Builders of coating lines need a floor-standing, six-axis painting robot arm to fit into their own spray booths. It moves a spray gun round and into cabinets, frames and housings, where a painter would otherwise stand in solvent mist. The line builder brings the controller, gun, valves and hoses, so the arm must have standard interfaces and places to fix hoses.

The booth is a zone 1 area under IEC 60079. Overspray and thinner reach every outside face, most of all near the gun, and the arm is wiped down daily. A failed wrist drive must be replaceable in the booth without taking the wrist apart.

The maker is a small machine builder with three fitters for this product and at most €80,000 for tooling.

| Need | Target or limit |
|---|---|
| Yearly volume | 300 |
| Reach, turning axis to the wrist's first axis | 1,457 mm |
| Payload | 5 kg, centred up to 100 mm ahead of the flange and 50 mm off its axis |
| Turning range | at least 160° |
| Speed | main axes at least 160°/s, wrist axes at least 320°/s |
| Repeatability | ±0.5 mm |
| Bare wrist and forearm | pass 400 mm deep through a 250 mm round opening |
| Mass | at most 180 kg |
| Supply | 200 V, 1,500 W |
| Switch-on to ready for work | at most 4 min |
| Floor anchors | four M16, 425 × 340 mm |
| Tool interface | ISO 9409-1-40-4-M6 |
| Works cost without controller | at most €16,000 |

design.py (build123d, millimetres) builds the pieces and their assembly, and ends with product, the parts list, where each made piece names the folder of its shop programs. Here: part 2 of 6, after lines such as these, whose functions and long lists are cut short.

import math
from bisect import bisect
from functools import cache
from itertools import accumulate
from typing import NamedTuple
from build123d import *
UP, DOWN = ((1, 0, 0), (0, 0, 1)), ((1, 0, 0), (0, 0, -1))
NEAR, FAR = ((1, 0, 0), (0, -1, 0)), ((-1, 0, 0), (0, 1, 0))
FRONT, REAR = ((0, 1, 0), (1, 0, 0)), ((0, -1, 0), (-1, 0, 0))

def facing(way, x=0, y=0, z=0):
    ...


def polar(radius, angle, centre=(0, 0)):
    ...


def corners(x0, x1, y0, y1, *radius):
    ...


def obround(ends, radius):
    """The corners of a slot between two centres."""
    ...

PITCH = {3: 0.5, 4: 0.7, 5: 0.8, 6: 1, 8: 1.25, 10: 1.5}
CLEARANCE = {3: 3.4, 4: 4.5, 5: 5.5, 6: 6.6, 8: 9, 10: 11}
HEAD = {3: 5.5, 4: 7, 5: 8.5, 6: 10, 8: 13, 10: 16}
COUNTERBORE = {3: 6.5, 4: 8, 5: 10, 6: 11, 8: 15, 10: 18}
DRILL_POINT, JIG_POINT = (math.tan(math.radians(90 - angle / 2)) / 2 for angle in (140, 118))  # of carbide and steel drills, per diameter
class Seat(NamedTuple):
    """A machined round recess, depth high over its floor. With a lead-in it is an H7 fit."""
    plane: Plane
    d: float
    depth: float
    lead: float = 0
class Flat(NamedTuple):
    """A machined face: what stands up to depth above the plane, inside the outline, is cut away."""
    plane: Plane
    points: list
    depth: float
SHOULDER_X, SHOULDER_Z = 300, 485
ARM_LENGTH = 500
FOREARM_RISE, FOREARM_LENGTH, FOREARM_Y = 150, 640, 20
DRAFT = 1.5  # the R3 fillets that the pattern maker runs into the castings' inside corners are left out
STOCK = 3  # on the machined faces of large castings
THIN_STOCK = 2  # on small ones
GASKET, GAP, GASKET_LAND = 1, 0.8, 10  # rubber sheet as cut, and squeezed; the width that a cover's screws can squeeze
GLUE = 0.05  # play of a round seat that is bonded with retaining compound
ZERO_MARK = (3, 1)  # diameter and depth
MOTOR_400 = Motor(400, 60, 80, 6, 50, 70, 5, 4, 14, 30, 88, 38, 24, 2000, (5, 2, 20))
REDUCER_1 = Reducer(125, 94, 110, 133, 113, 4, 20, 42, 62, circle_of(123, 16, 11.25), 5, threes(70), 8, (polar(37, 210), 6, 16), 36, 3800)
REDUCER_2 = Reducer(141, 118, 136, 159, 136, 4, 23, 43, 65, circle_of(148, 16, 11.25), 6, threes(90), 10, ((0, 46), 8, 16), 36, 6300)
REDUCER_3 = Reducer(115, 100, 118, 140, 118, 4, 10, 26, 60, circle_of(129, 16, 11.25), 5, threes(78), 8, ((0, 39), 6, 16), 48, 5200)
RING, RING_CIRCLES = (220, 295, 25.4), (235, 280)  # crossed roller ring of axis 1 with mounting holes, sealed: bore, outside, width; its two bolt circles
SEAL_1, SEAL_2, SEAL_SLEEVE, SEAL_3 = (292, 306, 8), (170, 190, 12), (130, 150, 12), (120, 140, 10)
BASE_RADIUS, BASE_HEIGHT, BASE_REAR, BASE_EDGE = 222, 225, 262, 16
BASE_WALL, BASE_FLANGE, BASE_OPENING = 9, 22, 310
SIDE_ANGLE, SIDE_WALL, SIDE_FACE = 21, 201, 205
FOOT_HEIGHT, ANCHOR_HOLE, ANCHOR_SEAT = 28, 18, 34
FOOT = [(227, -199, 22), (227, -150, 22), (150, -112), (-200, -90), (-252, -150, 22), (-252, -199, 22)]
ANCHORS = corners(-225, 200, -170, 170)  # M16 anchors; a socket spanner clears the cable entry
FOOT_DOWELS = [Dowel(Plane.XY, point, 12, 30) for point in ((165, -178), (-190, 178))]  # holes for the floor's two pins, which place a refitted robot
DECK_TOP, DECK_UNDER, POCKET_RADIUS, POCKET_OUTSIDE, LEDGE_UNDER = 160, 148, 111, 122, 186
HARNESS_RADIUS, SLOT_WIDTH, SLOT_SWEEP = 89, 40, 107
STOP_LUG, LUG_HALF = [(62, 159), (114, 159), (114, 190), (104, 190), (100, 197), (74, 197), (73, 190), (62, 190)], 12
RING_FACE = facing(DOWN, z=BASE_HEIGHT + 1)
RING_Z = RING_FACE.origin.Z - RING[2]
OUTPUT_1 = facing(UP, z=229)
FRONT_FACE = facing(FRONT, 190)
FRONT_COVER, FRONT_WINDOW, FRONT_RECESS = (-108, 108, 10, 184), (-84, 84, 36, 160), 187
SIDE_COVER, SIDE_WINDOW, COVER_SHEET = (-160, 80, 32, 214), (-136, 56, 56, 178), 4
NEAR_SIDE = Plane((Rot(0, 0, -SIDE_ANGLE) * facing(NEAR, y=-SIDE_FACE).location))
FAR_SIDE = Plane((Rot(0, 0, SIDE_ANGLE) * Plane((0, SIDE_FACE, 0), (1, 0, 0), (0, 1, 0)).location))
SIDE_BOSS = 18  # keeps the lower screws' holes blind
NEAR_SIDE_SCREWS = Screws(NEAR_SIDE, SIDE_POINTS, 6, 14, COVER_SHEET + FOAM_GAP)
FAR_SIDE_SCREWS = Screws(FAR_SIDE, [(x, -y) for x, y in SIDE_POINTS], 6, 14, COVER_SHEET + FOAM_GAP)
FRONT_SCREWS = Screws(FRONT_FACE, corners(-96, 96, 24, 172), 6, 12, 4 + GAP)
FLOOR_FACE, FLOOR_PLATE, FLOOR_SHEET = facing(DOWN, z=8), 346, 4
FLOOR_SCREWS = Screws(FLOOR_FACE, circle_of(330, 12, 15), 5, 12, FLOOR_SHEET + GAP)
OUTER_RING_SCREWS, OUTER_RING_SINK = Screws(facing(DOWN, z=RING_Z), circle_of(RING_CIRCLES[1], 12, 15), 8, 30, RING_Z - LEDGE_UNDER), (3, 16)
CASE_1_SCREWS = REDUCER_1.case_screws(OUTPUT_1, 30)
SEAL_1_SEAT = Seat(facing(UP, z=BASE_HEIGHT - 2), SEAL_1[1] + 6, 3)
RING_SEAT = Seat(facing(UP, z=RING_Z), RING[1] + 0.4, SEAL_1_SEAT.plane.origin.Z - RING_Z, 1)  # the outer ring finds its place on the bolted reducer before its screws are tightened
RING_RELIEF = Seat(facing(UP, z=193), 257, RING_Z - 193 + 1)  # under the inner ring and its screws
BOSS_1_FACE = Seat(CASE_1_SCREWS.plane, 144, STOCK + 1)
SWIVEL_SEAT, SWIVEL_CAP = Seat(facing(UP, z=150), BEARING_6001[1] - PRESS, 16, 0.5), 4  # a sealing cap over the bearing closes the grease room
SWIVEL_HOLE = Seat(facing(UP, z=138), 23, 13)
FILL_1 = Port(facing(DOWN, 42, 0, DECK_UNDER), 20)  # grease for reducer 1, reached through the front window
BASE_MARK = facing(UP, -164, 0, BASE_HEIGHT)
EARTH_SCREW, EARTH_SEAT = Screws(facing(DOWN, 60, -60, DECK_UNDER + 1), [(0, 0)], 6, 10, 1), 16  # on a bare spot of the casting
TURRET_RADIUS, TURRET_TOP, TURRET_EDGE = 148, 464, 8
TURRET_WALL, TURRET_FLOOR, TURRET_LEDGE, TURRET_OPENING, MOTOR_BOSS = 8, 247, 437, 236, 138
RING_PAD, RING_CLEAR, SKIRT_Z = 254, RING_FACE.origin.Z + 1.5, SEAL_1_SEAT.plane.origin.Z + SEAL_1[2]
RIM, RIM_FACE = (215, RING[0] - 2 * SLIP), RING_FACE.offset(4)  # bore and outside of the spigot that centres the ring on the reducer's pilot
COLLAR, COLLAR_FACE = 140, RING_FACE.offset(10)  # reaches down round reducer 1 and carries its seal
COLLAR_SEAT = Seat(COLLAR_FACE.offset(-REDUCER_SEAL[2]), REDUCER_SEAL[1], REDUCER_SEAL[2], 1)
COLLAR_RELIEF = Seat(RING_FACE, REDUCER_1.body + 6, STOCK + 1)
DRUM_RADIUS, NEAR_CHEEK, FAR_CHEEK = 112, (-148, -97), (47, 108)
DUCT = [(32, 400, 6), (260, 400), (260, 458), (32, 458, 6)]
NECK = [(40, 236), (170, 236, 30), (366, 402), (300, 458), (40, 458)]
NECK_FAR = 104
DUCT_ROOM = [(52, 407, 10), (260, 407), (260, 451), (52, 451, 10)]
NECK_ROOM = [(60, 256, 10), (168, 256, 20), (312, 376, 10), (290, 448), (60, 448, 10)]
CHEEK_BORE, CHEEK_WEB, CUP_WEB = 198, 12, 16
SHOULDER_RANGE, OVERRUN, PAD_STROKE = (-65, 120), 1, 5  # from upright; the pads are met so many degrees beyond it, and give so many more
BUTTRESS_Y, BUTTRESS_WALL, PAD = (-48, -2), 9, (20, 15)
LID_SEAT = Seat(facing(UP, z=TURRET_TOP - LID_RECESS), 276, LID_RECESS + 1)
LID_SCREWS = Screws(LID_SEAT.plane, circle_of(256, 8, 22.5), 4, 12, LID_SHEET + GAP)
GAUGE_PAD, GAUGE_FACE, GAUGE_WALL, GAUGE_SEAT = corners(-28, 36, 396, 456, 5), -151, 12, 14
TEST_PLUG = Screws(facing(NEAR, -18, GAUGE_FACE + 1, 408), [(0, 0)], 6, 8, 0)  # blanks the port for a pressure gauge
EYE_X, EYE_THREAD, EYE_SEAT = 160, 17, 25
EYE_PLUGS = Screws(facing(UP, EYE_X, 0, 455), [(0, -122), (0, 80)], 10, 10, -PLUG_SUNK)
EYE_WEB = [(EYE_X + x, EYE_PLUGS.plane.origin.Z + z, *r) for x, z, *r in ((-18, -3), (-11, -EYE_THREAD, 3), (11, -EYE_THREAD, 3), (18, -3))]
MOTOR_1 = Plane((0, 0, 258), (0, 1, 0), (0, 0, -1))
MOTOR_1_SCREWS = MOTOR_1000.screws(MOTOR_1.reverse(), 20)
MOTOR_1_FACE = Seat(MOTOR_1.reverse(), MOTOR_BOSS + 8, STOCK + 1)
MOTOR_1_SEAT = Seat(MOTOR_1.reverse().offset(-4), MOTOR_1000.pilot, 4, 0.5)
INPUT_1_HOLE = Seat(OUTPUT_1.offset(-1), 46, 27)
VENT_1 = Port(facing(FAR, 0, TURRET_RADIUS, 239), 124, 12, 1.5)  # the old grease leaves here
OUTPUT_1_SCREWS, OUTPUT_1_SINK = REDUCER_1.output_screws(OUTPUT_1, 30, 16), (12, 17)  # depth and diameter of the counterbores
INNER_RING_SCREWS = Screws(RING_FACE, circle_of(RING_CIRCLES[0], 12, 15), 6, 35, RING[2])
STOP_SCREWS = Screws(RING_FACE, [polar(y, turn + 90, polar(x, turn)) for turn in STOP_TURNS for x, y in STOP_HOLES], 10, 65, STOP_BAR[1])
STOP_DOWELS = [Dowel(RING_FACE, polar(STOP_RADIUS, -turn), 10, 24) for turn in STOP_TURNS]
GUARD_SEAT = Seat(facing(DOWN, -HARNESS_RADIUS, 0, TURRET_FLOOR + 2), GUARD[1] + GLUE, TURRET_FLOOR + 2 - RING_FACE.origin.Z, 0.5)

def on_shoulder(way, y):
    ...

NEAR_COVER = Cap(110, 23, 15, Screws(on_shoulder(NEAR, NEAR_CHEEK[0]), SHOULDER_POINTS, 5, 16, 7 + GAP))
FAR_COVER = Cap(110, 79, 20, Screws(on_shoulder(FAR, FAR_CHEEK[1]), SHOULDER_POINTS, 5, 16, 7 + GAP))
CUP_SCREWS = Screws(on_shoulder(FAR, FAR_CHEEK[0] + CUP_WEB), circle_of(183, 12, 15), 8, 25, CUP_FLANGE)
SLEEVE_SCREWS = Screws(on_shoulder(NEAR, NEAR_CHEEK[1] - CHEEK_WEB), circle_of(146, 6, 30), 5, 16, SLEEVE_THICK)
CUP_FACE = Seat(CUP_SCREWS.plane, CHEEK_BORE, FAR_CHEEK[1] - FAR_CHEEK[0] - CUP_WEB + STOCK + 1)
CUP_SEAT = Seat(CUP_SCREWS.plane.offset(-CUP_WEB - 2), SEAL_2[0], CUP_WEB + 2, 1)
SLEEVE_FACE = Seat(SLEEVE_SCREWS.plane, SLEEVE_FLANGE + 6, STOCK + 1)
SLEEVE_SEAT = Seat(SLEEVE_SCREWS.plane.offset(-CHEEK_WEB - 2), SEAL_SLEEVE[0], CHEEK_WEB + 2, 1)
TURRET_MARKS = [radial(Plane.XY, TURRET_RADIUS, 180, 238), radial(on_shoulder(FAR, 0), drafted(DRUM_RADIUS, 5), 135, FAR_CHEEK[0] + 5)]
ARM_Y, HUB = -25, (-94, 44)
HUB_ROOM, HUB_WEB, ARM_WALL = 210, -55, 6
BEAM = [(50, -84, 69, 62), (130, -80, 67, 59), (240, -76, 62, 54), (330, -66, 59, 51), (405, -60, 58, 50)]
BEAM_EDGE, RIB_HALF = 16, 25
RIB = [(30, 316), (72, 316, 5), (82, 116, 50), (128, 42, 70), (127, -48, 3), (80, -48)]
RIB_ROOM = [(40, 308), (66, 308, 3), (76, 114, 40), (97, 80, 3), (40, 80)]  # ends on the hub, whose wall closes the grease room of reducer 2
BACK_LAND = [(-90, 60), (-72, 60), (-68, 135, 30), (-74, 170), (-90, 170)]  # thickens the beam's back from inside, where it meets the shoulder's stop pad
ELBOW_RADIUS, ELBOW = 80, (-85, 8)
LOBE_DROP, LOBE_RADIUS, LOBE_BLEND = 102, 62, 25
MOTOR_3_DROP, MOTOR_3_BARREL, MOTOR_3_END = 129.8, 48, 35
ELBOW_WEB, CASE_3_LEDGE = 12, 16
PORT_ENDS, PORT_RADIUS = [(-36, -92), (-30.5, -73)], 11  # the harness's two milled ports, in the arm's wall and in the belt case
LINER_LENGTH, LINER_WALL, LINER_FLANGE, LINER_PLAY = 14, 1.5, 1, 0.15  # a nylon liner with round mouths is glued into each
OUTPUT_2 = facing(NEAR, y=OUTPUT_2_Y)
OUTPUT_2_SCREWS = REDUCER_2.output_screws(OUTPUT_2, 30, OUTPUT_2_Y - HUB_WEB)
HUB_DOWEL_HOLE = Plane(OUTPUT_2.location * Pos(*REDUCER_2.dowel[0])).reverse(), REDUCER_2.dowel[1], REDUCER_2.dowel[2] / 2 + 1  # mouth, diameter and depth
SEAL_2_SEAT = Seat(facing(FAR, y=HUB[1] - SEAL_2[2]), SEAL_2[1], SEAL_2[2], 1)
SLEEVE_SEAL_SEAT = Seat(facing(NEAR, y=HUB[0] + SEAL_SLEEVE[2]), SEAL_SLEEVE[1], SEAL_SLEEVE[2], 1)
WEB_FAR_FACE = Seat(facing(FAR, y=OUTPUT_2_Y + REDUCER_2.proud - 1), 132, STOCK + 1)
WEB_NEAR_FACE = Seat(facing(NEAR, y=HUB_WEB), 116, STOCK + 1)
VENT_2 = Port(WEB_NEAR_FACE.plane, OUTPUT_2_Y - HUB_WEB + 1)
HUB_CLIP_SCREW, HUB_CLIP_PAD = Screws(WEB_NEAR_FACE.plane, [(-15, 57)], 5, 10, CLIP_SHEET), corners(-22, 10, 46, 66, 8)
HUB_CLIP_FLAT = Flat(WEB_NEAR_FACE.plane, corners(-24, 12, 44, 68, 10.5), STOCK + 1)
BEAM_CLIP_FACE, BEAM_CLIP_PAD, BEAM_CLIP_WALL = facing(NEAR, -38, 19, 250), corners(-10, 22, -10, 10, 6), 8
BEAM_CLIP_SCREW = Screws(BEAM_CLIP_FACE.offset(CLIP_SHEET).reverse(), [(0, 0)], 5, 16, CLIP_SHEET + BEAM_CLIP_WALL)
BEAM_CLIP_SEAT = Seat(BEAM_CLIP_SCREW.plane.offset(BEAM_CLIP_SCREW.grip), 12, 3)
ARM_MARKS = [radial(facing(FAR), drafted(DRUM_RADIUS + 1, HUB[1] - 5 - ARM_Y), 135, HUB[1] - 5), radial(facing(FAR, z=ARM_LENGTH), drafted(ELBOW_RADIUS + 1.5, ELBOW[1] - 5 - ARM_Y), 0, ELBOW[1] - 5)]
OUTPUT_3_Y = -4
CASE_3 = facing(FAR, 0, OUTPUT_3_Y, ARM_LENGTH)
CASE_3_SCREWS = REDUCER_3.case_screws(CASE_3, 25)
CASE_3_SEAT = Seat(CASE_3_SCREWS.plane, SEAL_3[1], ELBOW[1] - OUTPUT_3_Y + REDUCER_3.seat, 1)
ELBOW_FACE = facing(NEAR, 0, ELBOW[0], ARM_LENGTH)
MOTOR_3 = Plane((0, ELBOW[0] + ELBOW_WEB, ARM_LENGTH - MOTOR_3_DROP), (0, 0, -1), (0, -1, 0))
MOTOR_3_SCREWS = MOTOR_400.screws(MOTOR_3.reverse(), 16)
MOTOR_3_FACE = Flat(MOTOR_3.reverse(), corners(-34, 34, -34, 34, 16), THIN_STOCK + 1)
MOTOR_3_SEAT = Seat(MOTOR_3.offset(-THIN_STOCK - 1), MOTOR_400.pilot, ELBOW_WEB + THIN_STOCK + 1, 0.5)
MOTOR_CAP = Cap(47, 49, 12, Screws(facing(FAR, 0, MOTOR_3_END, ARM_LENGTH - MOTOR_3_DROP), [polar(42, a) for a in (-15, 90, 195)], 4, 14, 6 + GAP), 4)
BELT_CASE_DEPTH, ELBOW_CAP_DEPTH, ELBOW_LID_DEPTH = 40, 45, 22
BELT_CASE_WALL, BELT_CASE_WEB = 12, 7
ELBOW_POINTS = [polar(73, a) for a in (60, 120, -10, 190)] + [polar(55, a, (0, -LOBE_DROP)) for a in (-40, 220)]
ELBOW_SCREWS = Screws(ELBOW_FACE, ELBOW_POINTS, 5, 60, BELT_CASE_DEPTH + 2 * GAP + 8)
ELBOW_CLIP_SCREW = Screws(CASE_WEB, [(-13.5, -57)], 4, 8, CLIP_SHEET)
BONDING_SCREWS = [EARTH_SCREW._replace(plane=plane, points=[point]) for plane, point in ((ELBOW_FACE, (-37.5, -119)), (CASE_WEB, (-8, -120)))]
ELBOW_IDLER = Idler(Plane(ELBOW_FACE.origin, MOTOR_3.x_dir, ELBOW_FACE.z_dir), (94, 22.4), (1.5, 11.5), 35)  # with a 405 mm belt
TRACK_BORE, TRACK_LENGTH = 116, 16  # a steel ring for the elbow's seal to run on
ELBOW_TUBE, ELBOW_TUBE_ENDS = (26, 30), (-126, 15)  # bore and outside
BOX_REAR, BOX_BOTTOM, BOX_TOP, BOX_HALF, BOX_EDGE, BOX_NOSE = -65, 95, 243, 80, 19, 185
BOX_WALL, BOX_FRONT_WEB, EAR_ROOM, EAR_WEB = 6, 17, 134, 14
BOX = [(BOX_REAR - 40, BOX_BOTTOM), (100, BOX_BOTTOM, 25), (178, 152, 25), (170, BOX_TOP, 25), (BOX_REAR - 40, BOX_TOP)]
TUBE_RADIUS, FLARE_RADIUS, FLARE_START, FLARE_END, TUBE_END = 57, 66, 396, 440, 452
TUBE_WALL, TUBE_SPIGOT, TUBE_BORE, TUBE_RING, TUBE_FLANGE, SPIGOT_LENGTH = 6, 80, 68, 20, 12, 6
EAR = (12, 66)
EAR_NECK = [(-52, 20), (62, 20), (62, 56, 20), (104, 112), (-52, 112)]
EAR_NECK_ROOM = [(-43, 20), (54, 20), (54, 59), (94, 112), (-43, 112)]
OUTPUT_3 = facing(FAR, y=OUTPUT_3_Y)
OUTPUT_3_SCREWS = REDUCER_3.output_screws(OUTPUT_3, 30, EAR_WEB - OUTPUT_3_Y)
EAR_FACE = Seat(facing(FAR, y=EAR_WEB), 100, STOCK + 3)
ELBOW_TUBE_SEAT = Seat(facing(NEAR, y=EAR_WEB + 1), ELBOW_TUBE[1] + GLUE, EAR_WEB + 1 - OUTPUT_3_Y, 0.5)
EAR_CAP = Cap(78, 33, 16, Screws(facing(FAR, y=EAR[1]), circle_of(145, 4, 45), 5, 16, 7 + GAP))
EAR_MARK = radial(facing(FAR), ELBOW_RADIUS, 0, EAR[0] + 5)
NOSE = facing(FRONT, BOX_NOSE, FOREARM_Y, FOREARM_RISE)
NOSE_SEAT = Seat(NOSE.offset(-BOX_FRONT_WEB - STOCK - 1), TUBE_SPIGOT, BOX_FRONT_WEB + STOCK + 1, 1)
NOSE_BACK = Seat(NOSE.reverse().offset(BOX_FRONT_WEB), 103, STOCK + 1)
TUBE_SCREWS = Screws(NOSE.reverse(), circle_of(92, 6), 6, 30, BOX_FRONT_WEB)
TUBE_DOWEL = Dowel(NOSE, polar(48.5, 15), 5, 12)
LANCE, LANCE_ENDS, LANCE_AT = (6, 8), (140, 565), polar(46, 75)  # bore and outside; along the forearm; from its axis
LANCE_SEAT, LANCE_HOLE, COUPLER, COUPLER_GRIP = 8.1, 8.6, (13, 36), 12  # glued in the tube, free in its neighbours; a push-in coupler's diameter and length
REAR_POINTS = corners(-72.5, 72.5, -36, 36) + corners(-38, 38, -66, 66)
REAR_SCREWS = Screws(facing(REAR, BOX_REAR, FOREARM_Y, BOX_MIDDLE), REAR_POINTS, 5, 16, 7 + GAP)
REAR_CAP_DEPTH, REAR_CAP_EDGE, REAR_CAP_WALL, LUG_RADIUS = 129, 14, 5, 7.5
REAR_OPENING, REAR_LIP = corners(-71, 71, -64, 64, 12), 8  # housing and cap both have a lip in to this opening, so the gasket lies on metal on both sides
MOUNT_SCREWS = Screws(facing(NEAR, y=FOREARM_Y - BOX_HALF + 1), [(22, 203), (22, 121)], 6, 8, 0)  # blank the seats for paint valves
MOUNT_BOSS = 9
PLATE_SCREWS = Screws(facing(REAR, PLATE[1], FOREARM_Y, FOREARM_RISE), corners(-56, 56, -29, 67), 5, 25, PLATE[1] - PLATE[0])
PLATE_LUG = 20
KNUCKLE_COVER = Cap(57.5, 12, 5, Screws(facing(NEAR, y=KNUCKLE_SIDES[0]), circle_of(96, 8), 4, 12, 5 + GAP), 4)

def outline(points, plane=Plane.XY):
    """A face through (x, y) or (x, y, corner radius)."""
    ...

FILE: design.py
def turned(profile, plane=Plane.XY):
    """A body of revolution about the plane's z, from (radius, z) or (radius, z, corner radius)."""
    return Solid.revolve(outline(profile, Plane.XZ), 360, Axis.Z).moved(plane.location)


def barrel(radius, z0, z1, plane=Plane.XY, draft=0):
    """A cylinder from z0 to z1, which narrows toward z1 by its draft."""
    return turned([(0, z0), (radius, z0), (radius - abs(z1 - z0) * math.tan(math.radians(draft)), z1), (0, z1)], plane)


def slab(face, way, ahead, behind=0, edge=0, draft=DRAFT):
    """A face drawn out along way and against it, with draft from the face and rounded ends."""
    halves = []
    for reach in filter(None, (ahead, -behind)):
        with BuildPart() as half:
            extrude(face, abs(reach), dir=Vector(way) * math.copysign(1, reach), taper=draft)
            if edge:
                fillet(half.faces().sort_by(Axis((0, 0, 0), Vector(way) * reach))[-1].edges(), edge)
        halves.append(half.part.solid())
    return halves[0].fuse(*halves[1:]) if len(halves) > 1 else halves[0]


def prism(points, plane, z0, z1):
    return Solid.extrude(outline(points, plane.offset(z0)), plane.z_dir * (z1 - z0))


def spots(holes):
    return [holes.plane.location * Pos(*point) for point in holes.points]


def take(*solids):
    add(list(solids), mode=Mode.SUBTRACT)


def tap_holes(*sets):
    for s in sets:
        core = s.size - PITCH[s.size]
        hole = turned([(0, 0.5), (s.size / 2, 0.5), (s.size / 2, -s.tap_depth), (core / 2, -s.tap_depth), (core / 2, -s.drill_depth), (0, -s.drill_depth - core * DRILL_POINT)])
        take(*(hole.moved(spot) for spot in spots(s)))


def plain_holes(plane, points, d, z0, z1):
    take(*(barrel(d / 2, z0, z1, Plane(plane.location * Pos(*point))) for point in points))


def clear_holes(s, sunk=0, seat=None):
    """Clearance holes up to the heads, and counterbores that reach sunk above them."""
    plain_holes(s.plane, s.points, CLEARANCE[s.size], -1, s.grip + 1)
    if sunk:
        plain_holes(s.plane, s.points, seat or COUNTERBORE[s.size], s.grip, s.grip + sunk)


def dowel_hole(pin, side):
    """The reamed hole below (-1) or above (1) the pin's plane."""
    deep, r = pin.length / 2 + 1, pin.d / 2
    profile = [(0, -0.5), (r, -0.5), (r, deep), (r - 0.1, deep), (r - 0.1, deep + 1), (0, deep + 1 + (pin.d - 0.2) * DRILL_POINT)]
    take(turned([(x, side * z) for x, z in profile], Plane(pin.plane.location * Pos(*pin.point))))


def drilled(plane, d, depth):
    return turned([(0, 1), (d / 2, 1), (d / 2, -depth), (0, -depth - d * JIG_POINT)], plane)


def cut_ports(*ports):
    for port in ports:
        take(drilled(port.plane, port.size - port.pitch, port.depth), barrel(port.size / 2, -port.tap_depth, 1, port.plane))


def cut_marks(*planes):
    take(*(drilled(plane, *ZERO_MARK) for plane in planes))


def cut_seats(*seats):
    for s in seats:
        r = s.d / 2
        mouth = [(r, s.depth - s.lead), (r + s.lead, s.depth), (r + s.lead, s.depth + 0.2), (0, s.depth + 0.2)] if s.lead else [(r, s.depth), (0, s.depth)]
        take(turned([(0, 0), (r, 0), *mouth], s.plane))


def cut_spigot(plane, d, cleared, length, lead=1):
    """Leaves a spigot that ends on the plane, with its lead-in."""
    mouth = [(d / 2 - lead, 0.2), (d / 2 - lead, 0), (d / 2, -lead)] if lead else [(d / 2, 0.2)]
    take(turned([*mouth, (d / 2, -length), (cleared / 2, -length), (cleared / 2, 0.2)], plane))


def cut_flats(*flats):
    for flat in flats:
        take(prism(flat.points, flat.plane, 0, flat.depth))


def section(x, half, z0, z1, above, below, slope):
    """Two half superellipses across x, which lean in from z = 0 by the draft."""
    edges = []
    for high, power in ((z1, above), (z0, below)):
        lean = min(slope * abs(high), 0.6 * half)
        turns = [k * math.pi / 400 for k in range(401)]
        rise = [abs(math.sin(t)) ** (2 / power) if 0 < k < 400 else 0 for k, t in enumerate(turns)]
        fine = [Vector(x, (half - lean * r) * math.copysign(abs(math.cos(t)) ** (2 / power), math.cos(t)), high * r) for t, r in zip(turns, rise)]
        run = [0, *accumulate((b - a).length for a, b in zip(fine, fine[1:]))]
        stops = [(bisect(run, s := run[-1] * k / 12) - 1, s) for k in range(1, 12)]
        points = [fine[0], *(fine[i] + (fine[i + 1] - fine[i]) * ((s - run[i]) / (run[i + 1] - run[i])) for i, s in stops), fine[-1]]
        ways = [Vector(0, -lean, way * high).normalized() * (run[-1] / 12) for way in (1, -1)]
        edges.append(Edge.make_spline(points, ways, parameters=list(range(13)), scale=False))
    return Wire(edges)


def even(rows, count):
    """Rows at even steps, on curves through the given ones that never overshoot them."""
    steps = [math.hypot(b[0] - a[0], max(abs(v - u) for u, v in zip(a[1:4], b[1:4]))) for a, b in zip(rows, rows[1:])]
    rates = [[(v - u) / h for u, v in zip(a, b)] for a, b, h in zip(rows, rows[1:], steps)]
    slopes = [rates[0], *([2 * p * q / (p + q) if p * q > 0 else 0 for p, q in zip(a, b)] for a, b in zip(rates, rates[1:])), rates[-1]]
    out = []
    for i in range(count):
        s, k = i * sum(steps) / (count - 1), 0
        while k < len(steps) - 1 and s > steps[k]:
            s, k = s - steps[k], k + 1
        t, h = s / steps[k], steps[k]
        out.append([(1 + 2 * t) * (1 - t) ** 2 * a + t * (1 - t) ** 2 * h * p + t * t * (3 - 2 * t) * b + t * t * (t - 1) * h * q for a, b, p, q in zip(rows[k], rows[k + 1], slopes[k], slopes[k + 1])])
    return out


# ---------------------------------------------------------------- base


def base_plan(inset, z):
    """Round in front, with two flats that close in toward the rear."""
    radius, flat = BASE_RADIUS - inset, SIDE_WALL - inset
    sin, cos = math.sin(math.radians(SIDE_ANGLE)), math.cos(math.radians(SIDE_ANGLE))
    rear = inset - BASE_REAR
    with BuildSketch() as plan:
        Circle(radius)
        Rectangle(-rear, 2 * radius, align=(Align.MAX, Align.CENTER))
        wedge = [(x, side * (flat + x * sin) / cos) for x, side in ((rear, -1), (radius + 1, -1), (radius + 1, 1), (rear, 1))]
        Polygon(*wedge, align=None, mode=Mode.INTERSECT)
        fillet([v for v in plan.vertices() if v.X < rear + 1], 45 - inset)
        fillet([v for v in plan.vertices() if 0 < v.X < radius / 2], 120 - inset)
    return plan.face().moved(Pos(0, 0, z))


def upright(box, plane):
    """A side cover's outline on its plane, which looks out from either side of the base."""
    x0, x1, y0, y1 = box
    return (x0, x1, y0, y1) if plane.y_dir.Z > 0 else (x0, x1, -y1, -y0)


def grown(box, by):
    return box[0] - by, box[1] + by, box[2] - by, box[3] + by


def cable_slot():
    with BuildSketch(Plane.XY.offset(DECK_UNDER - 4)) as slot:
        SlotArc(Edge.make_circle(HARNESS_RADIUS, start_angle=180 - SLOT_SWEEP, end_angle=180 + SLOT_SWEEP), SLOT_WIDTH)
    return slot.sketch.face()


def side_pad(side):
    """Its cast bevel reaches 1 mm under the milled face, which is then as large as the cover."""
    with BuildPart() as pad:
        add(prism(corners(*upright(grown(SIDE_COVER, 1), side), 9), side, -16, STOCK))
        chamfer(pad.faces().sort_by(Axis(side.origin, side.z_dir))[-1].edges(), STOCK + 1)
    return pad.part


@cache
def base_outside():
    with BuildPart() as base:
        add(slab(base_plan(0, -STOCK), (0, 0, 1), BASE_HEIGHT + STOCK, edge=BASE_EDGE, draft=1))
        for side in (1, -1):
            add(slab(outline([(p[0], side * p[1], *p[2:]) for p in FOOT], Plane.XY.offset(-STOCK)), (0, 0, 1), FOOT_HEIGHT + STOCK, edge=4, draft=2))
        for side in (NEAR_SIDE, FAR_SIDE):
            add(side_pad(side))
        take(prism(corners(-124, 124, -20, FRONT_RECESS), FRONT_FACE, STOCK, 50))
        # pocket for the ring and reducer 1, with the boss left standing in it
        ring, boss, top = RING[1] / 2 - STOCK, REDUCER_1.flange / 2 + 1, BOSS_1_FACE.plane.origin.Z + STOCK
        bore, floor = REDUCER_1.pilot / 2 - STOCK, OUTPUT_1.origin.Z - REDUCER_1.length + 1
        pocket = turned([(0, floor), (bore - 1, floor, 3), (bore, top), (boss, top), (boss + 1, DECK_TOP, 3), (POCKET_RADIUS - 1.5, DECK_TOP, 3), (POCKET_RADIUS, RING_Z + STOCK),
                         (ring - 1, RING_Z + STOCK, 2), (ring, BASE_HEIGHT + 1), (0, BASE_HEIGHT + 1)])
        take(pocket.cut(prism(STOP_LUG, facing(NEAR), -LUG_HALF, LUG_HALF)))
    return base.part


@cache
def base_room():
    with BuildPart() as room:
        add(slab(base_plan(BASE_WALL, BASE_FLANGE), (0, 0, 1), BASE_HEIGHT - BASE_WALL - 2 - BASE_FLANGE, edge=8, draft=1))
        ledge = RING[1] / 2 + 14
        take(turned([(0, SWIVEL_HOLE.plane.origin.Z + 2), (22, SWIVEL_HOLE.plane.origin.Z + 2, 3), (28, DECK_UNDER, 3), (POCKET_OUTSIDE, DECK_UNDER, 8), (POCKET_OUTSIDE, LEDGE_UNDER - 2, 3),
                     (ledge, LEDGE_UNDER - 2, 8), (ledge, BASE_HEIGHT), (0, BASE_HEIGHT)]))
        take(prism(corners(-140, 140, 0, FRONT_RECESS + BASE_WALL), FRONT_FACE, -15, 50))  # the brow over the front cover is cored out
        take(*(barrel(12, 0, -SIDE_BOSS, Plane(spot), 10) for screws in (NEAR_SIDE_SCREWS, FAR_SIDE_SCREWS) for spot in spots(screws)[:2]))
        add(barrel(BASE_OPENING / 2, BASE_FLANGE + 1, -STOCK - 1))
        add(prism(corners(*FRONT_WINDOW, 14), FRONT_FACE, -20, STOCK + 1))
        for side in (NEAR_SIDE, FAR_SIDE):
            add(prism(corners(*upright(SIDE_WINDOW, side), 14), side, -24, STOCK + 1))
        extrude(cable_slot(), DECK_TOP - DECK_UNDER + 8, dir=(0, 0, 1))
    return room.part


BASE_UNDERSIDE = Flat(facing(DOWN), corners(-BASE_REAR - 5, 235, -230, 230), STOCK + 1)
FLOOR_SEAT = Seat(FLOOR_FACE, FLOOR_PLATE + 4, FLOOR_FACE.origin.Z + 1)
FRONT_FLAT = Flat(FRONT_FACE, corners(-124, 124, -20, FRONT_RECESS - 1, 10), STOCK + 1)
SIDE_FLATS = [Flat(side, corners(*upright(grown(SIDE_COVER, 3), side), 10), STOCK + 1) for side in (NEAR_SIDE, FAR_SIDE)]


def make_base():
    with BuildPart() as base:
        add(base_outside())
        take(base_room())
        cut_flats(BASE_UNDERSIDE, FRONT_FLAT, *SIDE_FLATS)
        cut_seats(FLOOR_SEAT, SEAL_1_SEAT, RING_SEAT, BOSS_1_FACE, REDUCER_1.pilot_seat(OUTPUT_1), SWIVEL_SEAT, SWIVEL_HOLE)
        take(turned(corners(POCKET_RADIUS - 3, RING_RELIEF.d / 2, 0, RING_RELIEF.depth), RING_RELIEF.plane))
        plain_holes(Plane.XY, ANCHORS, ANCHOR_HOLE, -1, FOOT_HEIGHT)
        plain_holes(Plane.XY, ANCHORS, ANCHOR_SEAT, FOOT_HEIGHT - 2, FOOT_HEIGHT + 1)
        for pin in FOOT_DOWELS:
            dowel_hole(pin, 1)
        clear_holes(OUTER_RING_SCREWS, *OUTER_RING_SINK)
        cut_ports(FILL_1)
        cut_marks(BASE_MARK)
        plain_holes(EARTH_SCREW.plane, EARTH_SCREW.points, EARTH_SEAT, 0, 2)
        plain_holes(EARTH_SCREW.plane, EARTH_SCREW.points, EARTH_SCREW.size, DECK_UNDER - DECK_TOP, 1)
        tap_holes(FLOOR_SCREWS, FRONT_SCREWS, NEAR_SIDE_SCREWS, FAR_SIDE_SCREWS, CASE_1_SCREWS)
    return base.part


def front_crown(radius):
    return barrel(radius, -50, BASE_HEIGHT, Plane((0, 0, -FRONT_FACE.origin.X - GAP), (1, 0, 0), (0, 1, 0)))


@cache
def front_cover_outside():
    with BuildPart() as cover:
        add(slab(outline(corners(*FRONT_COVER, 8), Plane.XY.offset(-THIN_STOCK)), (0, 0, 1), 40, draft=2))
        add(front_crown(BASE_RADIUS + 1), mode=Mode.INTERSECT)
    return cover.part


@cache
def front_cover_room():
    with BuildPart() as room:
        add(slab(outline(corners(*grown(FRONT_WINDOW, 2), 14), Plane.XY.offset(-THIN_STOCK - 1)), (0, 0, 1), 40, draft=2))
        add(slab(outline(corners(-78, 78, FRONT_COVER[2] + 8, FRONT_COVER[3] - 8, 8), Plane.XY.offset(-THIN_STOCK - 1)), (0, 0, 1), 40, draft=2))
        add(front_crown(BASE_RADIUS - 5), mode=Mode.INTERSECT)
    return room.part


COVER_JOINT = Plane.XY.offset(-GAP)  # the tapped face under a cover's gasket
COVER_RIM = Flat(facing(DOWN), corners(-200, 200, -200, 200), THIN_STOCK + 1)


def make_front_cover():
    with BuildPart() as cover:
        add(front_cover_outside())
        take(front_cover_room())
        cut_flats(COVER_RIM)
        clear_holes(FRONT_SCREWS.on(COVER_JOINT), 12, 12)
    return cover.part


# ---------------------------------------------------------------- round covers


def flute(point, centre, screws, top, skin=0):
    """The room for a screw's head and key, open to the outside; with skin, the boss round it."""
    r = COUNTERBORE[screws.size] / 2 + 1 + skin
    angle = math.degrees(math.atan2(point[1] - centre[1], point[0] - centre[0]))
    plane = Plane(Pos(*point, top + 2) * Rot(0, 0, angle))
    floor = -THIN_STOCK - 2 if skin else screws.grip - GAP + 1
    wide = r + (top + 2 - floor) * math.tan(math.radians(DRAFT)) * (not skin) + (skin and top * math.tan(math.radians(DRAFT)))
    return slab(outline([(-wide, -wide, wide - 0.5), (30, -wide - 6), (30, wide + 6), (-wide, wide, wide - 0.5)], plane), (0, 0, -1), top + 2 - floor)


def cap_profile(radius, depth, edge, bottom):
    return [(0, bottom), (radius - bottom * math.tan(math.radians(2)), bottom), (radius - depth * math.tan(math.radians(2)), depth, edge), (0, depth)]


def cap_outside(cap):
    with BuildPart() as cover:
        add(turned(cap_profile(cap.radius, cap.depth, cap.edge, -THIN_STOCK)))
        take(*(flute(point, (0, 0), cap.screws, cap.depth) for point in cap.screws.points))
    return cover.part


def cap_room(cap):
    with BuildPart() as room:
        add(turned(cap_profile(cap.radius - cap.wall, cap.depth - cap.wall, max(cap.edge - cap.wall, 3), -THIN_STOCK - 1)))
        take(*(flute(point, (0, 0), cap.screws, cap.depth, cap.wall - 0.5) for point in cap.screws.points))
    return room.part


def finished_cover(outside, room, screws):
    with BuildPart() as cover:
        add(outside)
        take(room)
        cut_flats(COVER_RIM)
        clear_holes(screws.on(COVER_JOINT), 2, HEAD[screws.size] + 0.5)
    return cover.part


def round_cover(cap):
    return finished_cover(cap_outside(cap), cap_room(cap), cap.screws)


def make_near_shoulder_cover():
    return round_cover(NEAR_COVER)


def make_far_shoulder_cover():
    return round_cover(FAR_COVER)


def make_motor_cap():
    return round_cover(MOTOR_CAP)


def make_ear_cap():
    return round_cover(EAR_CAP)


def make_knuckle_cover():
    return round_cover(KNUCKLE_COVER)


# ---------------------------------------------------------------- turret


def side_view(y):
    """The plane at y on which x and z are drawn."""
    return facing(NEAR, y=y)


def leaning(angle, x, z):
    """Where a point of the lower arm lies when the arm leans forward by the angle."""
    return polar(z, 90 - angle, polar(x, -angle, (SHOULDER_X, SHOULDER_Z)))


# The rib's end meets a pad under the buttress, and the beam's back meets one on top of it.
FORWARD_STOP, BACK_STOP = SHOULDER_RANGE[1] + OVERRUN, SHOULDER_RANGE[0] - OVERRUN
RIB_END, BEAM_BACK, RIB_PAD_AT, BEAM_PAD_AT = RIB[-1][1] - PAD[1], BEAM[1][1] - 1.5 - PAD[1], 105, 100
BUTTRESS = [(134, 392), (*leaning(FORWARD_STOP, RIB_PAD_AT + PAD[0] + 6, RIB_END), 8), leaning(FORWARD_STOP, RIB_PAD_AT, RIB_END), leaning(BACK_STOP, BEAM_BACK, BEAM_PAD_AT - 6), leaning(BACK_STOP, BEAM_BACK, 142)]
BUTTRESS_ROOM = [(120, 400), (164, 411, 4), (171, 424, 3), (120, 445)]
RIM_RELIEF = [leaning(BACK_STOP - PAD_STROKE, x, z) for x, z in corners(BEAM[1][1] - 2, 0, 120, 220)]  # room for the beam while the pad gives
PAD_PLACES = [Pos(SHOULDER_X, BUTTRESS_Y[0], SHOULDER_Z) * Rot(0, angle, 0) * plane.location
              for angle, plane in ((FORWARD_STOP, Plane((RIB_PAD_AT, 0, RIB_END))), (BACK_STOP, Plane((BEAM_BACK, 0, BEAM_PAD_AT + PAD[0]), (0, 0, -1), (1, 0, 0))))]


@cache
def turret_outside():
    far, near = on_shoulder(FAR, 0), on_shoulder(NEAR, 0)
    with BuildPart() as turret:
        add(turned([(0, RING_FACE.origin.Z - STOCK), (TURRET_RADIUS, RING_FACE.origin.Z - STOCK), (TURRET_RADIUS, TURRET_TOP, TURRET_EDGE), (LID_SEAT.d / 2 - STOCK, TURRET_TOP),
                    (LID_SEAT.d / 2 - STOCK - 1, LID_SEAT.plane.origin.Z + STOCK), (0, LID_SEAT.plane.origin.Z + STOCK)]))
        add(turned(corners(RIM[0] / 2 - STOCK, RIM[1] / 2 + STOCK, RIM_FACE.origin.Z - STOCK, RING_FACE.origin.Z)))
        add(turned(corners(COLLAR_RELIEF.d / 2 - STOCK, COLLAR / 2 + STOCK, COLLAR_FACE.origin.Z - STOCK, RING_FACE.origin.Z)))
        take(prism(RIM_RELIEF, side_view(0), -TURRET_RADIUS, TURRET_RADIUS))
        hollow = barrel(LID_SEAT.d / 2 + 1, TURRET_LEDGE, TURRET_TOP + 10)
        add(slab(outline(GAUGE_PAD, side_view(-TURRET_RADIUS + TURRET_WALL)), (0, -1, 0), -GAUGE_FACE - TURRET_RADIUS + TURRET_WALL, edge=2))
        add(slab(outline(NECK, side_view(FAR_CHEEK[0] + 1)), (0, 1, 0), NECK_FAR - FAR_CHEEK[0] - 1, edge=10).cut(hollow))
        add(slab(outline(DUCT, side_view(NEAR_CHEEK[1] - 1)), (0, -1, 0), NEAR_CHEEK[1] - NEAR_CHEEK[0] - 2, edge=4).cut(hollow))
        add(barrel(DRUM_RADIUS, FAR_CHEEK[0], FAR_CHEEK[1] + STOCK, far, DRAFT))
        add(barrel(DRUM_RADIUS, -NEAR_CHEEK[1], -NEAR_CHEEK[0] + STOCK, near, DRAFT))
        add(prism(BUTTRESS, side_view(0), -BUTTRESS_Y[1], -BUTTRESS_Y[0]).cut(hollow))
    return turret.part

@cache
def turret_room():
    far, near, inside = on_shoulder(FAR, 0), on_shoulder(NEAR, 0), TURRET_RADIUS - TURRET_WALL
    boss = MOTOR_1.origin.Z + STOCK
    with BuildPart() as room:
        add(turned([(0, boss), (MOTOR_BOSS / 2 - 1, boss), (MOTOR_BOSS / 2, TURRET_FLOOR, 3), (inside, TURRET_FLOOR, 5), (inside, TURRET_LEDGE, 6), (TURRET_OPENING / 2, TURRET_LEDGE, 3),
                    (TURRET_OPENING / 2, TURRET_TOP), (0, TURRET_TOP)]))
        add(barrel(INPUT_1_HOLE.d / 2 - STOCK, RING_FACE.origin.Z - STOCK - 1, boss + 1))
        ledge = barrel(TURRET_RADIUS - 1, TURRET_LEDGE, TURRET_TOP)
        add(prism(NECK_ROOM, side_view(0), -NECK_FAR + 9, -FAR_CHEEK[0] - CUP_WEB - STOCK - 1).cut(ledge))
        add(prism(BUTTRESS_ROOM, side_view(0), BUTTRESS_WALL - BUTTRESS_Y[1], -BUTTRESS_WALL - BUTTRESS_Y[0]).cut(ledge))
        add(prism(DUCT_ROOM, side_view(0), 6 - NEAR_CHEEK[1] + 1, -NEAR_CHEEK[0] - 7).cut(ledge, barrel(DRUM_RADIUS - 20, 0, CHEEK_WEB + STOCK - NEAR_CHEEK[1], near)))
        take(prism(EYE_WEB, side_view(0), -TURRET_RADIUS, TURRET_RADIUS))
        web = FAR_CHEEK[0] + CUP_WEB + STOCK
        add(turned([(0, FAR_CHEEK[0] - 1), (SEAL_2[0] / 2 - STOCK, FAR_CHEEK[0] - 1), (SEAL_2[0] / 2 - STOCK, web), (CHEEK_BORE / 2 - STOCK, web), (CHEEK_BORE / 2 - STOCK, FAR_CHEEK[1] + STOCK + 1), (0, FAR_CHEEK[1] + STOCK + 1)], far))
        web = CHEEK_WEB - NEAR_CHEEK[1]
        add(turned([(0, -NEAR_CHEEK[1] - 1), (SEAL_SLEEVE[0] / 2 - STOCK, -NEAR_CHEEK[1] - 1), (SEAL_SLEEVE[0] / 2 - STOCK, web + STOCK),
                    (CHEEK_BORE / 2, web + STOCK, 4), (CHEEK_BORE / 2, -NEAR_CHEEK[0] + STOCK + 1), (0, -NEAR_CHEEK[0] + STOCK + 1)], near))
    return room.part


COLLAR_END, RIM_SEAT = Seat(COLLAR_FACE, COLLAR + 2 * STOCK + 2, STOCK + 1), Seat(RIM_FACE, 2 * TURRET_RADIUS + 4, RIM_FACE.origin.Z - COLLAR_FACE.origin.Z)
COLLAR_SPIGOT = (COLLAR_FACE, COLLAR, RIM[0], RING_FACE.origin.Z - COLLAR_FACE.origin.Z)  # plane, diameter, cleared to, length
# plane, diameter, length and lead-in of the spigot, the pad for the inner ring and the seal's seat
TURRET_STEPS = [(RIM_FACE, RIM[1], RING_FACE.origin.Z - RIM_FACE.origin.Z, 0.5), (RING_FACE, RING_PAD, RING_CLEAR - RING_FACE.origin.Z, 0), (facing(DOWN, z=RING_CLEAR), SEAL_1[0], SKIRT_Z - RING_CLEAR, 0.5)]
CHEEK_FACES = [Seat(cap.screws.plane, 2 * DRUM_RADIUS + 2, STOCK + 1) for cap in (NEAR_COVER, FAR_COVER)]


def make_turret():
    with BuildPart() as turret:
        add(turret_outside())
        take(turret_room())
        cut_seats(COLLAR_END, COLLAR_SEAT, COLLAR_RELIEF, REDUCER_1.output_seat(OUTPUT_1), GUARD_SEAT, LID_SEAT, MOTOR_1_FACE, MOTOR_1_SEAT, INPUT_1_HOLE)
        cut_seats(*CHEEK_FACES, CUP_FACE, CUP_SEAT, SLEEVE_FACE, SLEEVE_SEAT)
        cut_spigot(COLLAR_FACE, COLLAR, RIM_SEAT.d, RIM_SEAT.depth, 0)
        cut_spigot(*COLLAR_SPIGOT, 0)
        for plane, d, length, lead in TURRET_STEPS:
            cut_spigot(plane, d, 2 * TURRET_RADIUS + 4, length, lead)
        clear_holes(OUTPUT_1_SCREWS, *OUTPUT_1_SINK)
        dowel_hole(REDUCER_1.pin(OUTPUT_1), 1)
        for pin in STOP_DOWELS:
            dowel_hole(pin, -1)
        cut_ports(VENT_1)
        cut_marks(*TURRET_MARKS)
        plain_holes(TEST_PLUG.plane, TEST_PLUG.points, GAUGE_SEAT, 0, 2)
        plain_holes(TEST_PLUG.plane, TEST_PLUG.points, TEST_PLUG.size, -GAUGE_WALL - 2, 1)
        plain_holes(EYE_PLUGS.plane, EYE_PLUGS.points, EYE_SEAT, 0, STOCK)
        plain_holes(EYE_PLUGS.plane, EYE_PLUGS.points, EYE_PLUGS.size, -EYE_THREAD - 1, 1)
        tap_holes(INNER_RING_SCREWS, STOP_SCREWS, MOTOR_1_SCREWS, LID_SCREWS, CUP_SCREWS, SLEEVE_SCREWS, NEAR_COVER.screws, FAR_COVER.screws)
    return turret.part


# ---------------------------------------------------------------- lower arm


def lobes(inset, plane):
    """The elbow's two circles, blended."""
    upper, lower = ELBOW_RADIUS + LOBE_BLEND, LOBE_RADIUS + LOBE_BLEND
    down = (upper ** 2 - lower ** 2 + LOBE_DROP ** 2) / (2 * LOBE_DROP)
    right, lobe = Vector(math.sqrt(upper ** 2 - down ** 2), -down), Vector(0, -LOBE_DROP)
    top, bottom = right.normalized() * (ELBOW_RADIUS - inset), lobe + (right - lobe).normalized() * (LOBE_RADIUS - inset)
    waist = right + ((top + bottom) / 2 - right).normalized() * (LOBE_BLEND + inset)
    left = [Vector(-p.X, p.Y) for p in (top, waist, bottom)]
    arcs = [(top, (0, ELBOW_RADIUS - inset), left[0]), left, (left[2], (0, inset - LOBE_DROP - LOBE_RADIUS), bottom), (bottom, waist, top)]
    return Face(Wire([Edge.make_three_point_arc(*arc) for arc in arcs])).moved(plane.location)


def beam(rows, wall=0):
    """The arm's box section, with draft to both sides of its middle."""
    wires = []
    for z, rear, front, half in even(rows, 8):
        rear, front, half, lean, edge = rear + wall, front - wall, half - wall, half * math.tan(math.radians(2)), BEAM_EDGE - wall
        points = [(rear, 0), (rear + lean, -half, edge), (front - lean, -half, edge), (front, 0), (front - lean, half, edge), (rear + lean, half, edge)]
        wires.append(outline(points, facing(UP, 0, ARM_Y, z)).outer_wire())
    return Solid.make_loft(wires)


def drum(radius, near, far, z, parting=ARM_Y):
    """A barrel across the arm, widest at its parting."""
    lean = math.tan(math.radians(DRAFT))
    return turned([(0, near), (radius - (parting - near) * lean, near), (radius, parting), (radius - (far - parting) * lean, far), (0, far)], facing(FAR, z=z))


@cache
def lower_arm_outside():
    middle = facing(NEAR, 0, ARM_Y, ARM_LENGTH)
    with BuildPart() as arm:
        add(beam(BEAM))
        add(drum(DRUM_RADIUS + 1, HUB[0] - STOCK, HUB[1] + STOCK, 0))
        add(slab(outline(RIB, side_view(ARM_Y)), (0, 1, 0), RIB_HALF, RIB_HALF, edge=4, draft=4))
        add(slab(lobes(-1.5, middle), (0, 1, 0), ELBOW[1] + STOCK - ARM_Y, ARM_Y - ELBOW[0] + STOCK))
        add(barrel(MOTOR_3_BARREL + 1, ARM_Y, MOTOR_3_END + STOCK, facing(FAR, z=ARM_LENGTH - MOTOR_3_DROP), DRAFT))
    return arm.part


@cache
def lower_arm_room():
    hub, elbow, motor = facing(FAR), facing(FAR, z=ARM_LENGTH), facing(FAR, z=ARM_LENGTH - MOTOR_3_DROP)
    room_r, web = HUB_ROOM / 2, WEB_FAR_FACE.plane.origin.Y
    with BuildPart() as room:
        add(beam([(70, -83, 68.5, 61), *BEAM[1:-1], (BEAM[-1][0] - ARM_WALL - 1, *BEAM[-1][1:])], ARM_WALL))
        add(slab(outline(RIB_ROOM, side_view(ARM_Y)), (0, 1, 0), RIB_HALF - ARM_WALL, 15, draft=4))
        take(barrel(DRUM_RADIUS - 1, HUB_WEB - 3, HUB[1], hub), prism(BEAM_CLIP_PAD, BEAM_CLIP_FACE, -BEAM_CLIP_WALL, 0))
        take(prism(BACK_LAND, side_view(ARM_Y), -BEAM[0][3], BEAM[0][3]))
        # the near pocket carries the harness from the sleeve up into the beam
        lip, face = SEAL_SLEEVE[1] / 2 - STOCK, WEB_NEAR_FACE.d / 2 - 4
        add(turned([(0, HUB[0] - STOCK - 1), (lip, HUB[0] - STOCK - 1), (lip, HUB[0] + 15), (lip + 7, HUB[0] + 15), (lip + 8, HUB[0] + 5, 3), (room_r, HUB[0] + 5, 3), (room_r, HUB_WEB + 5, 5), (face + 8, HUB_WEB + 5), (face, HUB_WEB - STOCK), (0, HUB_WEB - STOCK)], hub))
        add(prism(corners(-45, 35, 70, 135, 12), side_view(0), 55, 79))
        take(prism(HUB_CLIP_PAD, WEB_NEAR_FACE.plane, -6, STOCK))
        lip, face = SEAL_2[1] / 2 - STOCK, WEB_FAR_FACE.d / 2 - 4
        add(turned([(0, web + STOCK), (face, web + STOCK), (face + 6, web - 5), (room_r, web - 5, 5), (room_r, HUB[1] - 6, 2), (lip + 7, HUB[1] - 15), (lip, HUB[1] - 15), (lip, HUB[1] + STOCK + 1), (0, HUB[1] + STOCK + 1)], hub))
        # the elbow is hollow under the ledge that carries reducer 3, and round it
        seat, floor = CASE_3_SCREWS.plane.origin.Y + STOCK, MOTOR_3.origin.Y + THIN_STOCK
        hollow = slab(lobes(ARM_WALL + 1, facing(NEAR, 0, ARM_Y, ARM_LENGTH)), (0, 1, 0), ELBOW[1] + STOCK - ARM_WALL - 1 - ARM_Y, ARM_Y - ELBOW[0] - ARM_WALL, edge=4, draft=0)
        add(hollow.cut(barrel(ELBOW_RADIUS - 2, seat - STOCK - CASE_3_LEDGE, ELBOW[1], elbow), *(barrel(6.5, -19, 0, Plane(spot)) for spot in spots(ELBOW_SCREWS))))
        add(turned([(0, ELBOW[0] - STOCK - 1), (31, ELBOW[0] - STOCK - 1), (31, floor), (REDUCER_3.pilot / 2 - STOCK, floor), (REDUCER_3.pilot / 2 - STOCK, seat), (SEAL_3[1] / 2 - STOCK, seat),
                    (SEAL_3[1] / 2 - STOCK, ELBOW[1] + STOCK + 1), (0, ELBOW[1] + STOCK + 1)], elbow))
        take(barrel(MOTOR_3_BARREL - 4, ELBOW[0], floor, motor))
        add(turned([(0, ELBOW[0] - STOCK - 1), (MOTOR_400.pilot / 2 - 2, ELBOW[0] - STOCK - 1), (MOTOR_400.pilot / 2 - 2, floor), (MOTOR_3_BARREL - 6, floor), (MOTOR_3_BARREL - 6, MOTOR_3_END + STOCK + 1), (0, MOTOR_3_END + STOCK + 1)], motor))
        take(*(barrel(6, -16, STOCK + 2, Plane(spot)) for spot in spots(MOTOR_CAP.screws)))
        add(prism(obround(PORT_ENDS, PORT_RADIUS - THIN_STOCK), ELBOW_FACE, -LINER_LENGTH - 4, STOCK + 1))
    return room.part


HUB_FACES = [Seat(facing(way, y=y), 2 * DRUM_RADIUS + 4, STOCK + 1) for way, y in zip((NEAR, FAR), HUB)]
ELBOW_FLAT = Flat(ELBOW_FACE, corners(-90, 90, -LOBE_DROP - LOBE_RADIUS - 8, 90), STOCK + 1)
ELBOW_FAR_FACE = Seat(facing(FAR, 0, ELBOW[1], ARM_LENGTH), 2 * ELBOW_RADIUS + 1.6, STOCK + 1)
MOTOR_CAP_FACE = Seat(MOTOR_CAP.screws.plane, 2 * MOTOR_3_BARREL + 4, STOCK + 1)
ARM_PORT, CASE_PORT = (Flat(plane.offset(-LINER_LENGTH - 1), obround(PORT_ENDS, PORT_RADIUS), LINER_LENGTH + 2) for plane in (ELBOW_FACE, Plane.XY.offset(BELT_CASE_DEPTH)))


def make_lower_arm():
    with BuildPart() as arm:
        add(lower_arm_outside())
        take(lower_arm_room())
        cut_flats(ELBOW_FLAT, MOTOR_3_FACE, ARM_PORT, HUB_CLIP_FLAT)
        cut_seats(*HUB_FACES, SEAL_2_SEAT, SLEEVE_SEAL_SEAT, WEB_FAR_FACE, WEB_NEAR_FACE, REDUCER_2.output_seat(OUTPUT_2))
        cut_seats(ELBOW_FAR_FACE, CASE_3_SEAT, REDUCER_3.pilot_seat(CASE_3), MOTOR_CAP_FACE, MOTOR_3_SEAT, BEAM_CLIP_SEAT)
        clear_holes(OUTPUT_2_SCREWS)
        clear_holes(BEAM_CLIP_SCREW)
        take(drilled(*HUB_DOWEL_HOLE))
        cut_ports(VENT_2)
        cut_marks(*ARM_MARKS)
        tap_holes(CASE_3_SCREWS, ELBOW_SCREWS, MOTOR_CAP.screws, HUB_CLIP_SCREW)
        for screws in (MOTOR_3_SCREWS, ELBOW_IDLER.screws, BONDING_SCREWS[0]):
            plain_holes(screws.plane, screws.points, screws.size, -ELBOW_WEB - THIN_STOCK - 1, 1)
    return arm.part


@cache
def belt_case_outside():
    return slab(lobes(0, Plane.XY.offset(-THIN_STOCK)), (0, 0, 1), BELT_CASE_DEPTH + 2 * THIN_STOCK, draft=1)


@cache
def belt_case_room():
    with BuildPart() as room:
        add(slab(lobes(BELT_CASE_WALL, Plane.XY.offset(-THIN_STOCK - 1)), (0, 0, 1), BELT_CASE_DEPTH - BELT_CASE_WEB + THIN_STOCK + 1, edge=4, draft=1))
        add(barrel(ELBOW_TUBE[1] / 2 + 3, 0, BELT_CASE_DEPTH + THIN_STOCK + 1))
        add(prism(obround(PORT_ENDS, PORT_RADIUS - THIN_STOCK), Plane.XY, 0, BELT_CASE_DEPTH + THIN_STOCK + 1))
    return room.part


BELT_CASE_FACE = COVER_RIM._replace(plane=Plane.XY.offset(BELT_CASE_DEPTH))
BELT_CASE_TAPS = [screws.on(BELT_CASE_FACE.plane) for screws in (ELBOW_CLIP_SCREW, BONDING_SCREWS[1])]


def make_belt_case():
    """Shuts the belt off from the harness, which loops in the cap."""
    with BuildPart() as case:
        add(belt_case_outside())
        take(belt_case_room())
        cut_flats(COVER_RIM, BELT_CASE_FACE, CASE_PORT)
        plain_holes(Plane.XY, ELBOW_POINTS, CLEARANCE[ELBOW_SCREWS.size], -1, BELT_CASE_DEPTH + 1)
        for screws in BELT_CASE_TAPS:
            plain_holes(screws.plane, screws.points, screws.size, -BELT_CASE_WEB - 1, 1)
    return case.part


def make_port_liner():
    with BuildPart() as liner:
        add(prism(obround(PORT_ENDS, PORT_RADIUS - LINER_PLAY), Plane.XY, -LINER_LENGTH, 0))
        add(prism(obround(PORT_ENDS, PORT_RADIUS + LINER_FLANGE), Plane.XY, 0, LINER_FLANGE))
        take(prism(obround(PORT_ENDS, PORT_RADIUS - LINER_WALL), Plane.XY, -LINER_LENGTH, LINER_FLANGE))
        ends = liner.faces().filter_by(Axis.Z).sort_by(Axis.Z)
        fillet([edge for end in (ends[0], ends[-1]) for edge in end.inner_wires()[0].edges()], LINER_FLANGE)
    return liner.part


ELBOW_CAP_SCREWS = ELBOW_SCREWS._replace(grip=ELBOW_SCREWS.grip - BELT_CASE_DEPTH - GAP)


def elbow_flutes(skin=0):
    return [flute(p, (0, -LOBE_DROP * (p[1] < -ELBOW_RADIUS)), ELBOW_CAP_SCREWS, ELBOW_CAP_DEPTH, skin) for p in ELBOW_POINTS]


@cache
def elbow_cap_outside():
    with BuildPart() as cap:
        add(slab(lobes(0.5, Plane.XY.offset(-THIN_STOCK)), (0, 0, 1), ELBOW_LID_DEPTH + THIN_STOCK, edge=6, draft=2))
        add(turned([(0, 0), (ELBOW_RADIUS - 1.5, 0), (ELBOW_RADIUS - 2.5, ELBOW_CAP_DEPTH - 17, 14), (ELBOW_RADIUS - 26, ELBOW_CAP_DEPTH, 20), (0, ELBOW_CAP_DEPTH)]))
        take(*elbow_flutes())
    return cap.part


@cache
def elbow_cap_room():
    with BuildPart() as room:
        add(slab(lobes(8, Plane.XY.offset(-THIN_STOCK - 1)), (0, 0, 1), ELBOW_LID_DEPTH - 4 + THIN_STOCK + 1, edge=3, draft=2))
        add(turned([(0, 0), (ELBOW_RADIUS - 6.5, 0), (ELBOW_RADIUS - 7.5, ELBOW_CAP_DEPTH - 19.5, 9), (ELBOW_RADIUS - 27.5, ELBOW_CAP_DEPTH - 5, 15), (0, ELBOW_CAP_DEPTH - 5)]))
        take(*elbow_flutes(4))
    return room.part


def make_elbow_cap():
    return finished_cover(elbow_cap_outside(), elbow_cap_room(), ELBOW_CAP_SCREWS)


# ---------------------------------------------------------------- forearm


def rounded_box(wall):
    side = outline(BOX, side_view(FOREARM_Y))
    box = slab(Face(side.outer_wire().offset_2d(-wall)) if wall else side, (0, 1, 0), BOX_HALF - wall, BOX_HALF - wall, draft=1)
    rims = [e for face in box.faces().filter_by(Axis.Y) for e in face.edges() if (e @ 0.5).X > BOX_REAR - 25]
    return box.fillet(BOX_EDGE - wall, rims).split(facing(FRONT, BOX_REAR - STOCK - bool(wall)))


@cache
def motor_housing_outside():
    axis = facing(FRONT, 0, FOREARM_Y, FOREARM_RISE)
    with BuildPart() as housing:
        add(rounded_box(0))
        add(barrel(TUBE_RADIUS + 0.5, 80, BOX_NOSE + STOCK, axis))
        add(drum(ELBOW_RADIUS, EAR[0], EAR[1] + STOCK, 0, FOREARM_Y))
        add(slab(outline(EAR_NECK, side_view(FOREARM_Y)), (0, 1, 0), EAR[1] - FOREARM_Y - 2, FOREARM_Y - EAR[0] - 1, edge=5))
        add(barrel(TRACK_BORE / 2 + STOCK, EAR[0] + 1, OUTPUT_3_Y - REDUCER_3.proud + 1 - STOCK, facing(FAR), DRAFT))
    return housing.part


def lug(point, plane, z0, z1):
    """A screw boss with its web to the nearest wall of the motor housing."""
    x, y = point
    r, out = LUG_RADIUS, 30
    box = (x - r, x + out, y - r, y + r) if x > 50 else (x - out, x + r, y - r, y + r) if x < -50 else (x - r, x + r, y - r, y + out) if y > 0 else (x - r, x + r, y - out, y + r)
    return prism(corners(*box, r - 0.5), plane, z0, z1)


def rear_lip(plane, z0, z1):
    return prism(corners(-90, 90, -90, 90), plane, z0, z1).cut(prism(REAR_OPENING, plane, z0, z1))


@cache
def motor_housing_room():
    axis, web = facing(FRONT, 0, FOREARM_Y, FOREARM_RISE), BOX_NOSE - BOX_FRONT_WEB - STOCK
    with BuildPart() as room:
        add(rounded_box(BOX_WALL))
        take(barrel(TUBE_RADIUS - 1, web + 0.5, BOX_NOSE, axis))
        add(turned([(0, 70), (TUBE_RADIUS - 14, 70), (TUBE_RADIUS - BOX_WALL + 1, 108), (TUBE_RADIUS - BOX_WALL + 1, web), (TUBE_SPIGOT / 2 - STOCK, web), (TUBE_SPIGOT / 2 - STOCK, BOX_NOSE + STOCK + 1), (0, BOX_NOSE + STOCK + 1)], axis))
        take(rear_lip(REAR_SCREWS.plane, -REAR_LIP, STOCK + 2))
        take(*(lug(point, REAR_SCREWS.plane, -18, STOCK + 2) for point in REAR_POINTS))
        take(*(lug(point, PLATE_SCREWS.plane, -PLATE_LUG, THIN_STOCK) for point in PLATE_SCREWS.points))
        take(*(barrel(10, 0, -MOUNT_BOSS, Plane(spot), 10) for spot in spots(MOUNT_SCREWS)))
        add(turned([(0, EAR_WEB + STOCK), (EAR_FACE.d / 2 - 2, EAR_WEB + STOCK), (EAR_FACE.d / 2 + 2, EAR_WEB + 6),
                    (ELBOW_RADIUS - 7.5, EAR_WEB + 6, 4), (ELBOW_RADIUS - 7.5, EAR[1] - 22), (EAR_ROOM / 2, EAR[1] - 16), (EAR_ROOM / 2, EAR[1] + STOCK + 1), (0, EAR[1] + STOCK + 1)], facing(FAR)))
        add(prism([(*p, 8) for p in EAR_NECK_ROOM], side_view(0), 8 - EAR[1], -EAR[0] - 9).cut(*(barrel(8, -17, 0, Plane(spot)) for spot in spots(EAR_CAP.screws))))
    return room.part


REAR_FLAT = Flat(REAR_SCREWS.plane, corners(-90, 90, -78, 90), STOCK + 1)
NOSE_FACE = Seat(NOSE, 2 * TUBE_RADIUS + 4, STOCK + 1)
EAR_CAP_FACE = Seat(EAR_CAP.screws.plane, 2 * ELBOW_RADIUS + 2, STOCK + 1)
EAR_SPIGOT_FACE = Seat(facing(NEAR, y=OUTPUT_3_Y - REDUCER_3.proud + 1), TRACK_BORE + 10, STOCK + 1)
EAR_SPIGOT = (TRACK_BORE - GLUE, TRACK_BORE + 10, EAR[0] - EAR_SPIGOT_FACE.plane.origin.Y)  # diameter, cleared to, length
PLATE_LUG_FLATS = [Flat(PLATE_SCREWS.plane, corners(*sorted((math.copysign(45, x), math.copysign(67, x))), y - 11, y + 11, 10), THIN_STOCK + 1) for x, y in PLATE_SCREWS.points]


def make_motor_housing():
    with BuildPart() as housing:
        add(motor_housing_outside())
        take(motor_housing_room())
        cut_flats(REAR_FLAT, *PLATE_LUG_FLATS)
        cut_seats(NOSE_FACE, NOSE_SEAT, NOSE_BACK, EAR_CAP_FACE, EAR_FACE, ELBOW_TUBE_SEAT, EAR_SPIGOT_FACE, REDUCER_3.output_seat(OUTPUT_3))
        cut_spigot(EAR_SPIGOT_FACE.plane, *EAR_SPIGOT)
        clear_holes(OUTPUT_3_SCREWS)
        clear_holes(TUBE_SCREWS)
        plain_holes(NOSE, [LANCE_AT], LANCE_HOLE, -BOX_FRONT_WEB - 1, 1)
        dowel_hole(REDUCER_3.pin(OUTPUT_3), 1)
        dowel_hole(TUBE_DOWEL, -1)
        cut_marks(EAR_MARK)
        plain_holes(MOUNT_SCREWS.plane, MOUNT_SCREWS.points, 14, 0, 2)
        plain_holes(MOUNT_SCREWS.plane, MOUNT_SCREWS.points, MOUNT_SCREWS.size, -MOUNT_BOSS - 1, 1)
        tap_holes(REAR_SCREWS, PLATE_SCREWS, EAR_CAP.screws)
    return housing.part
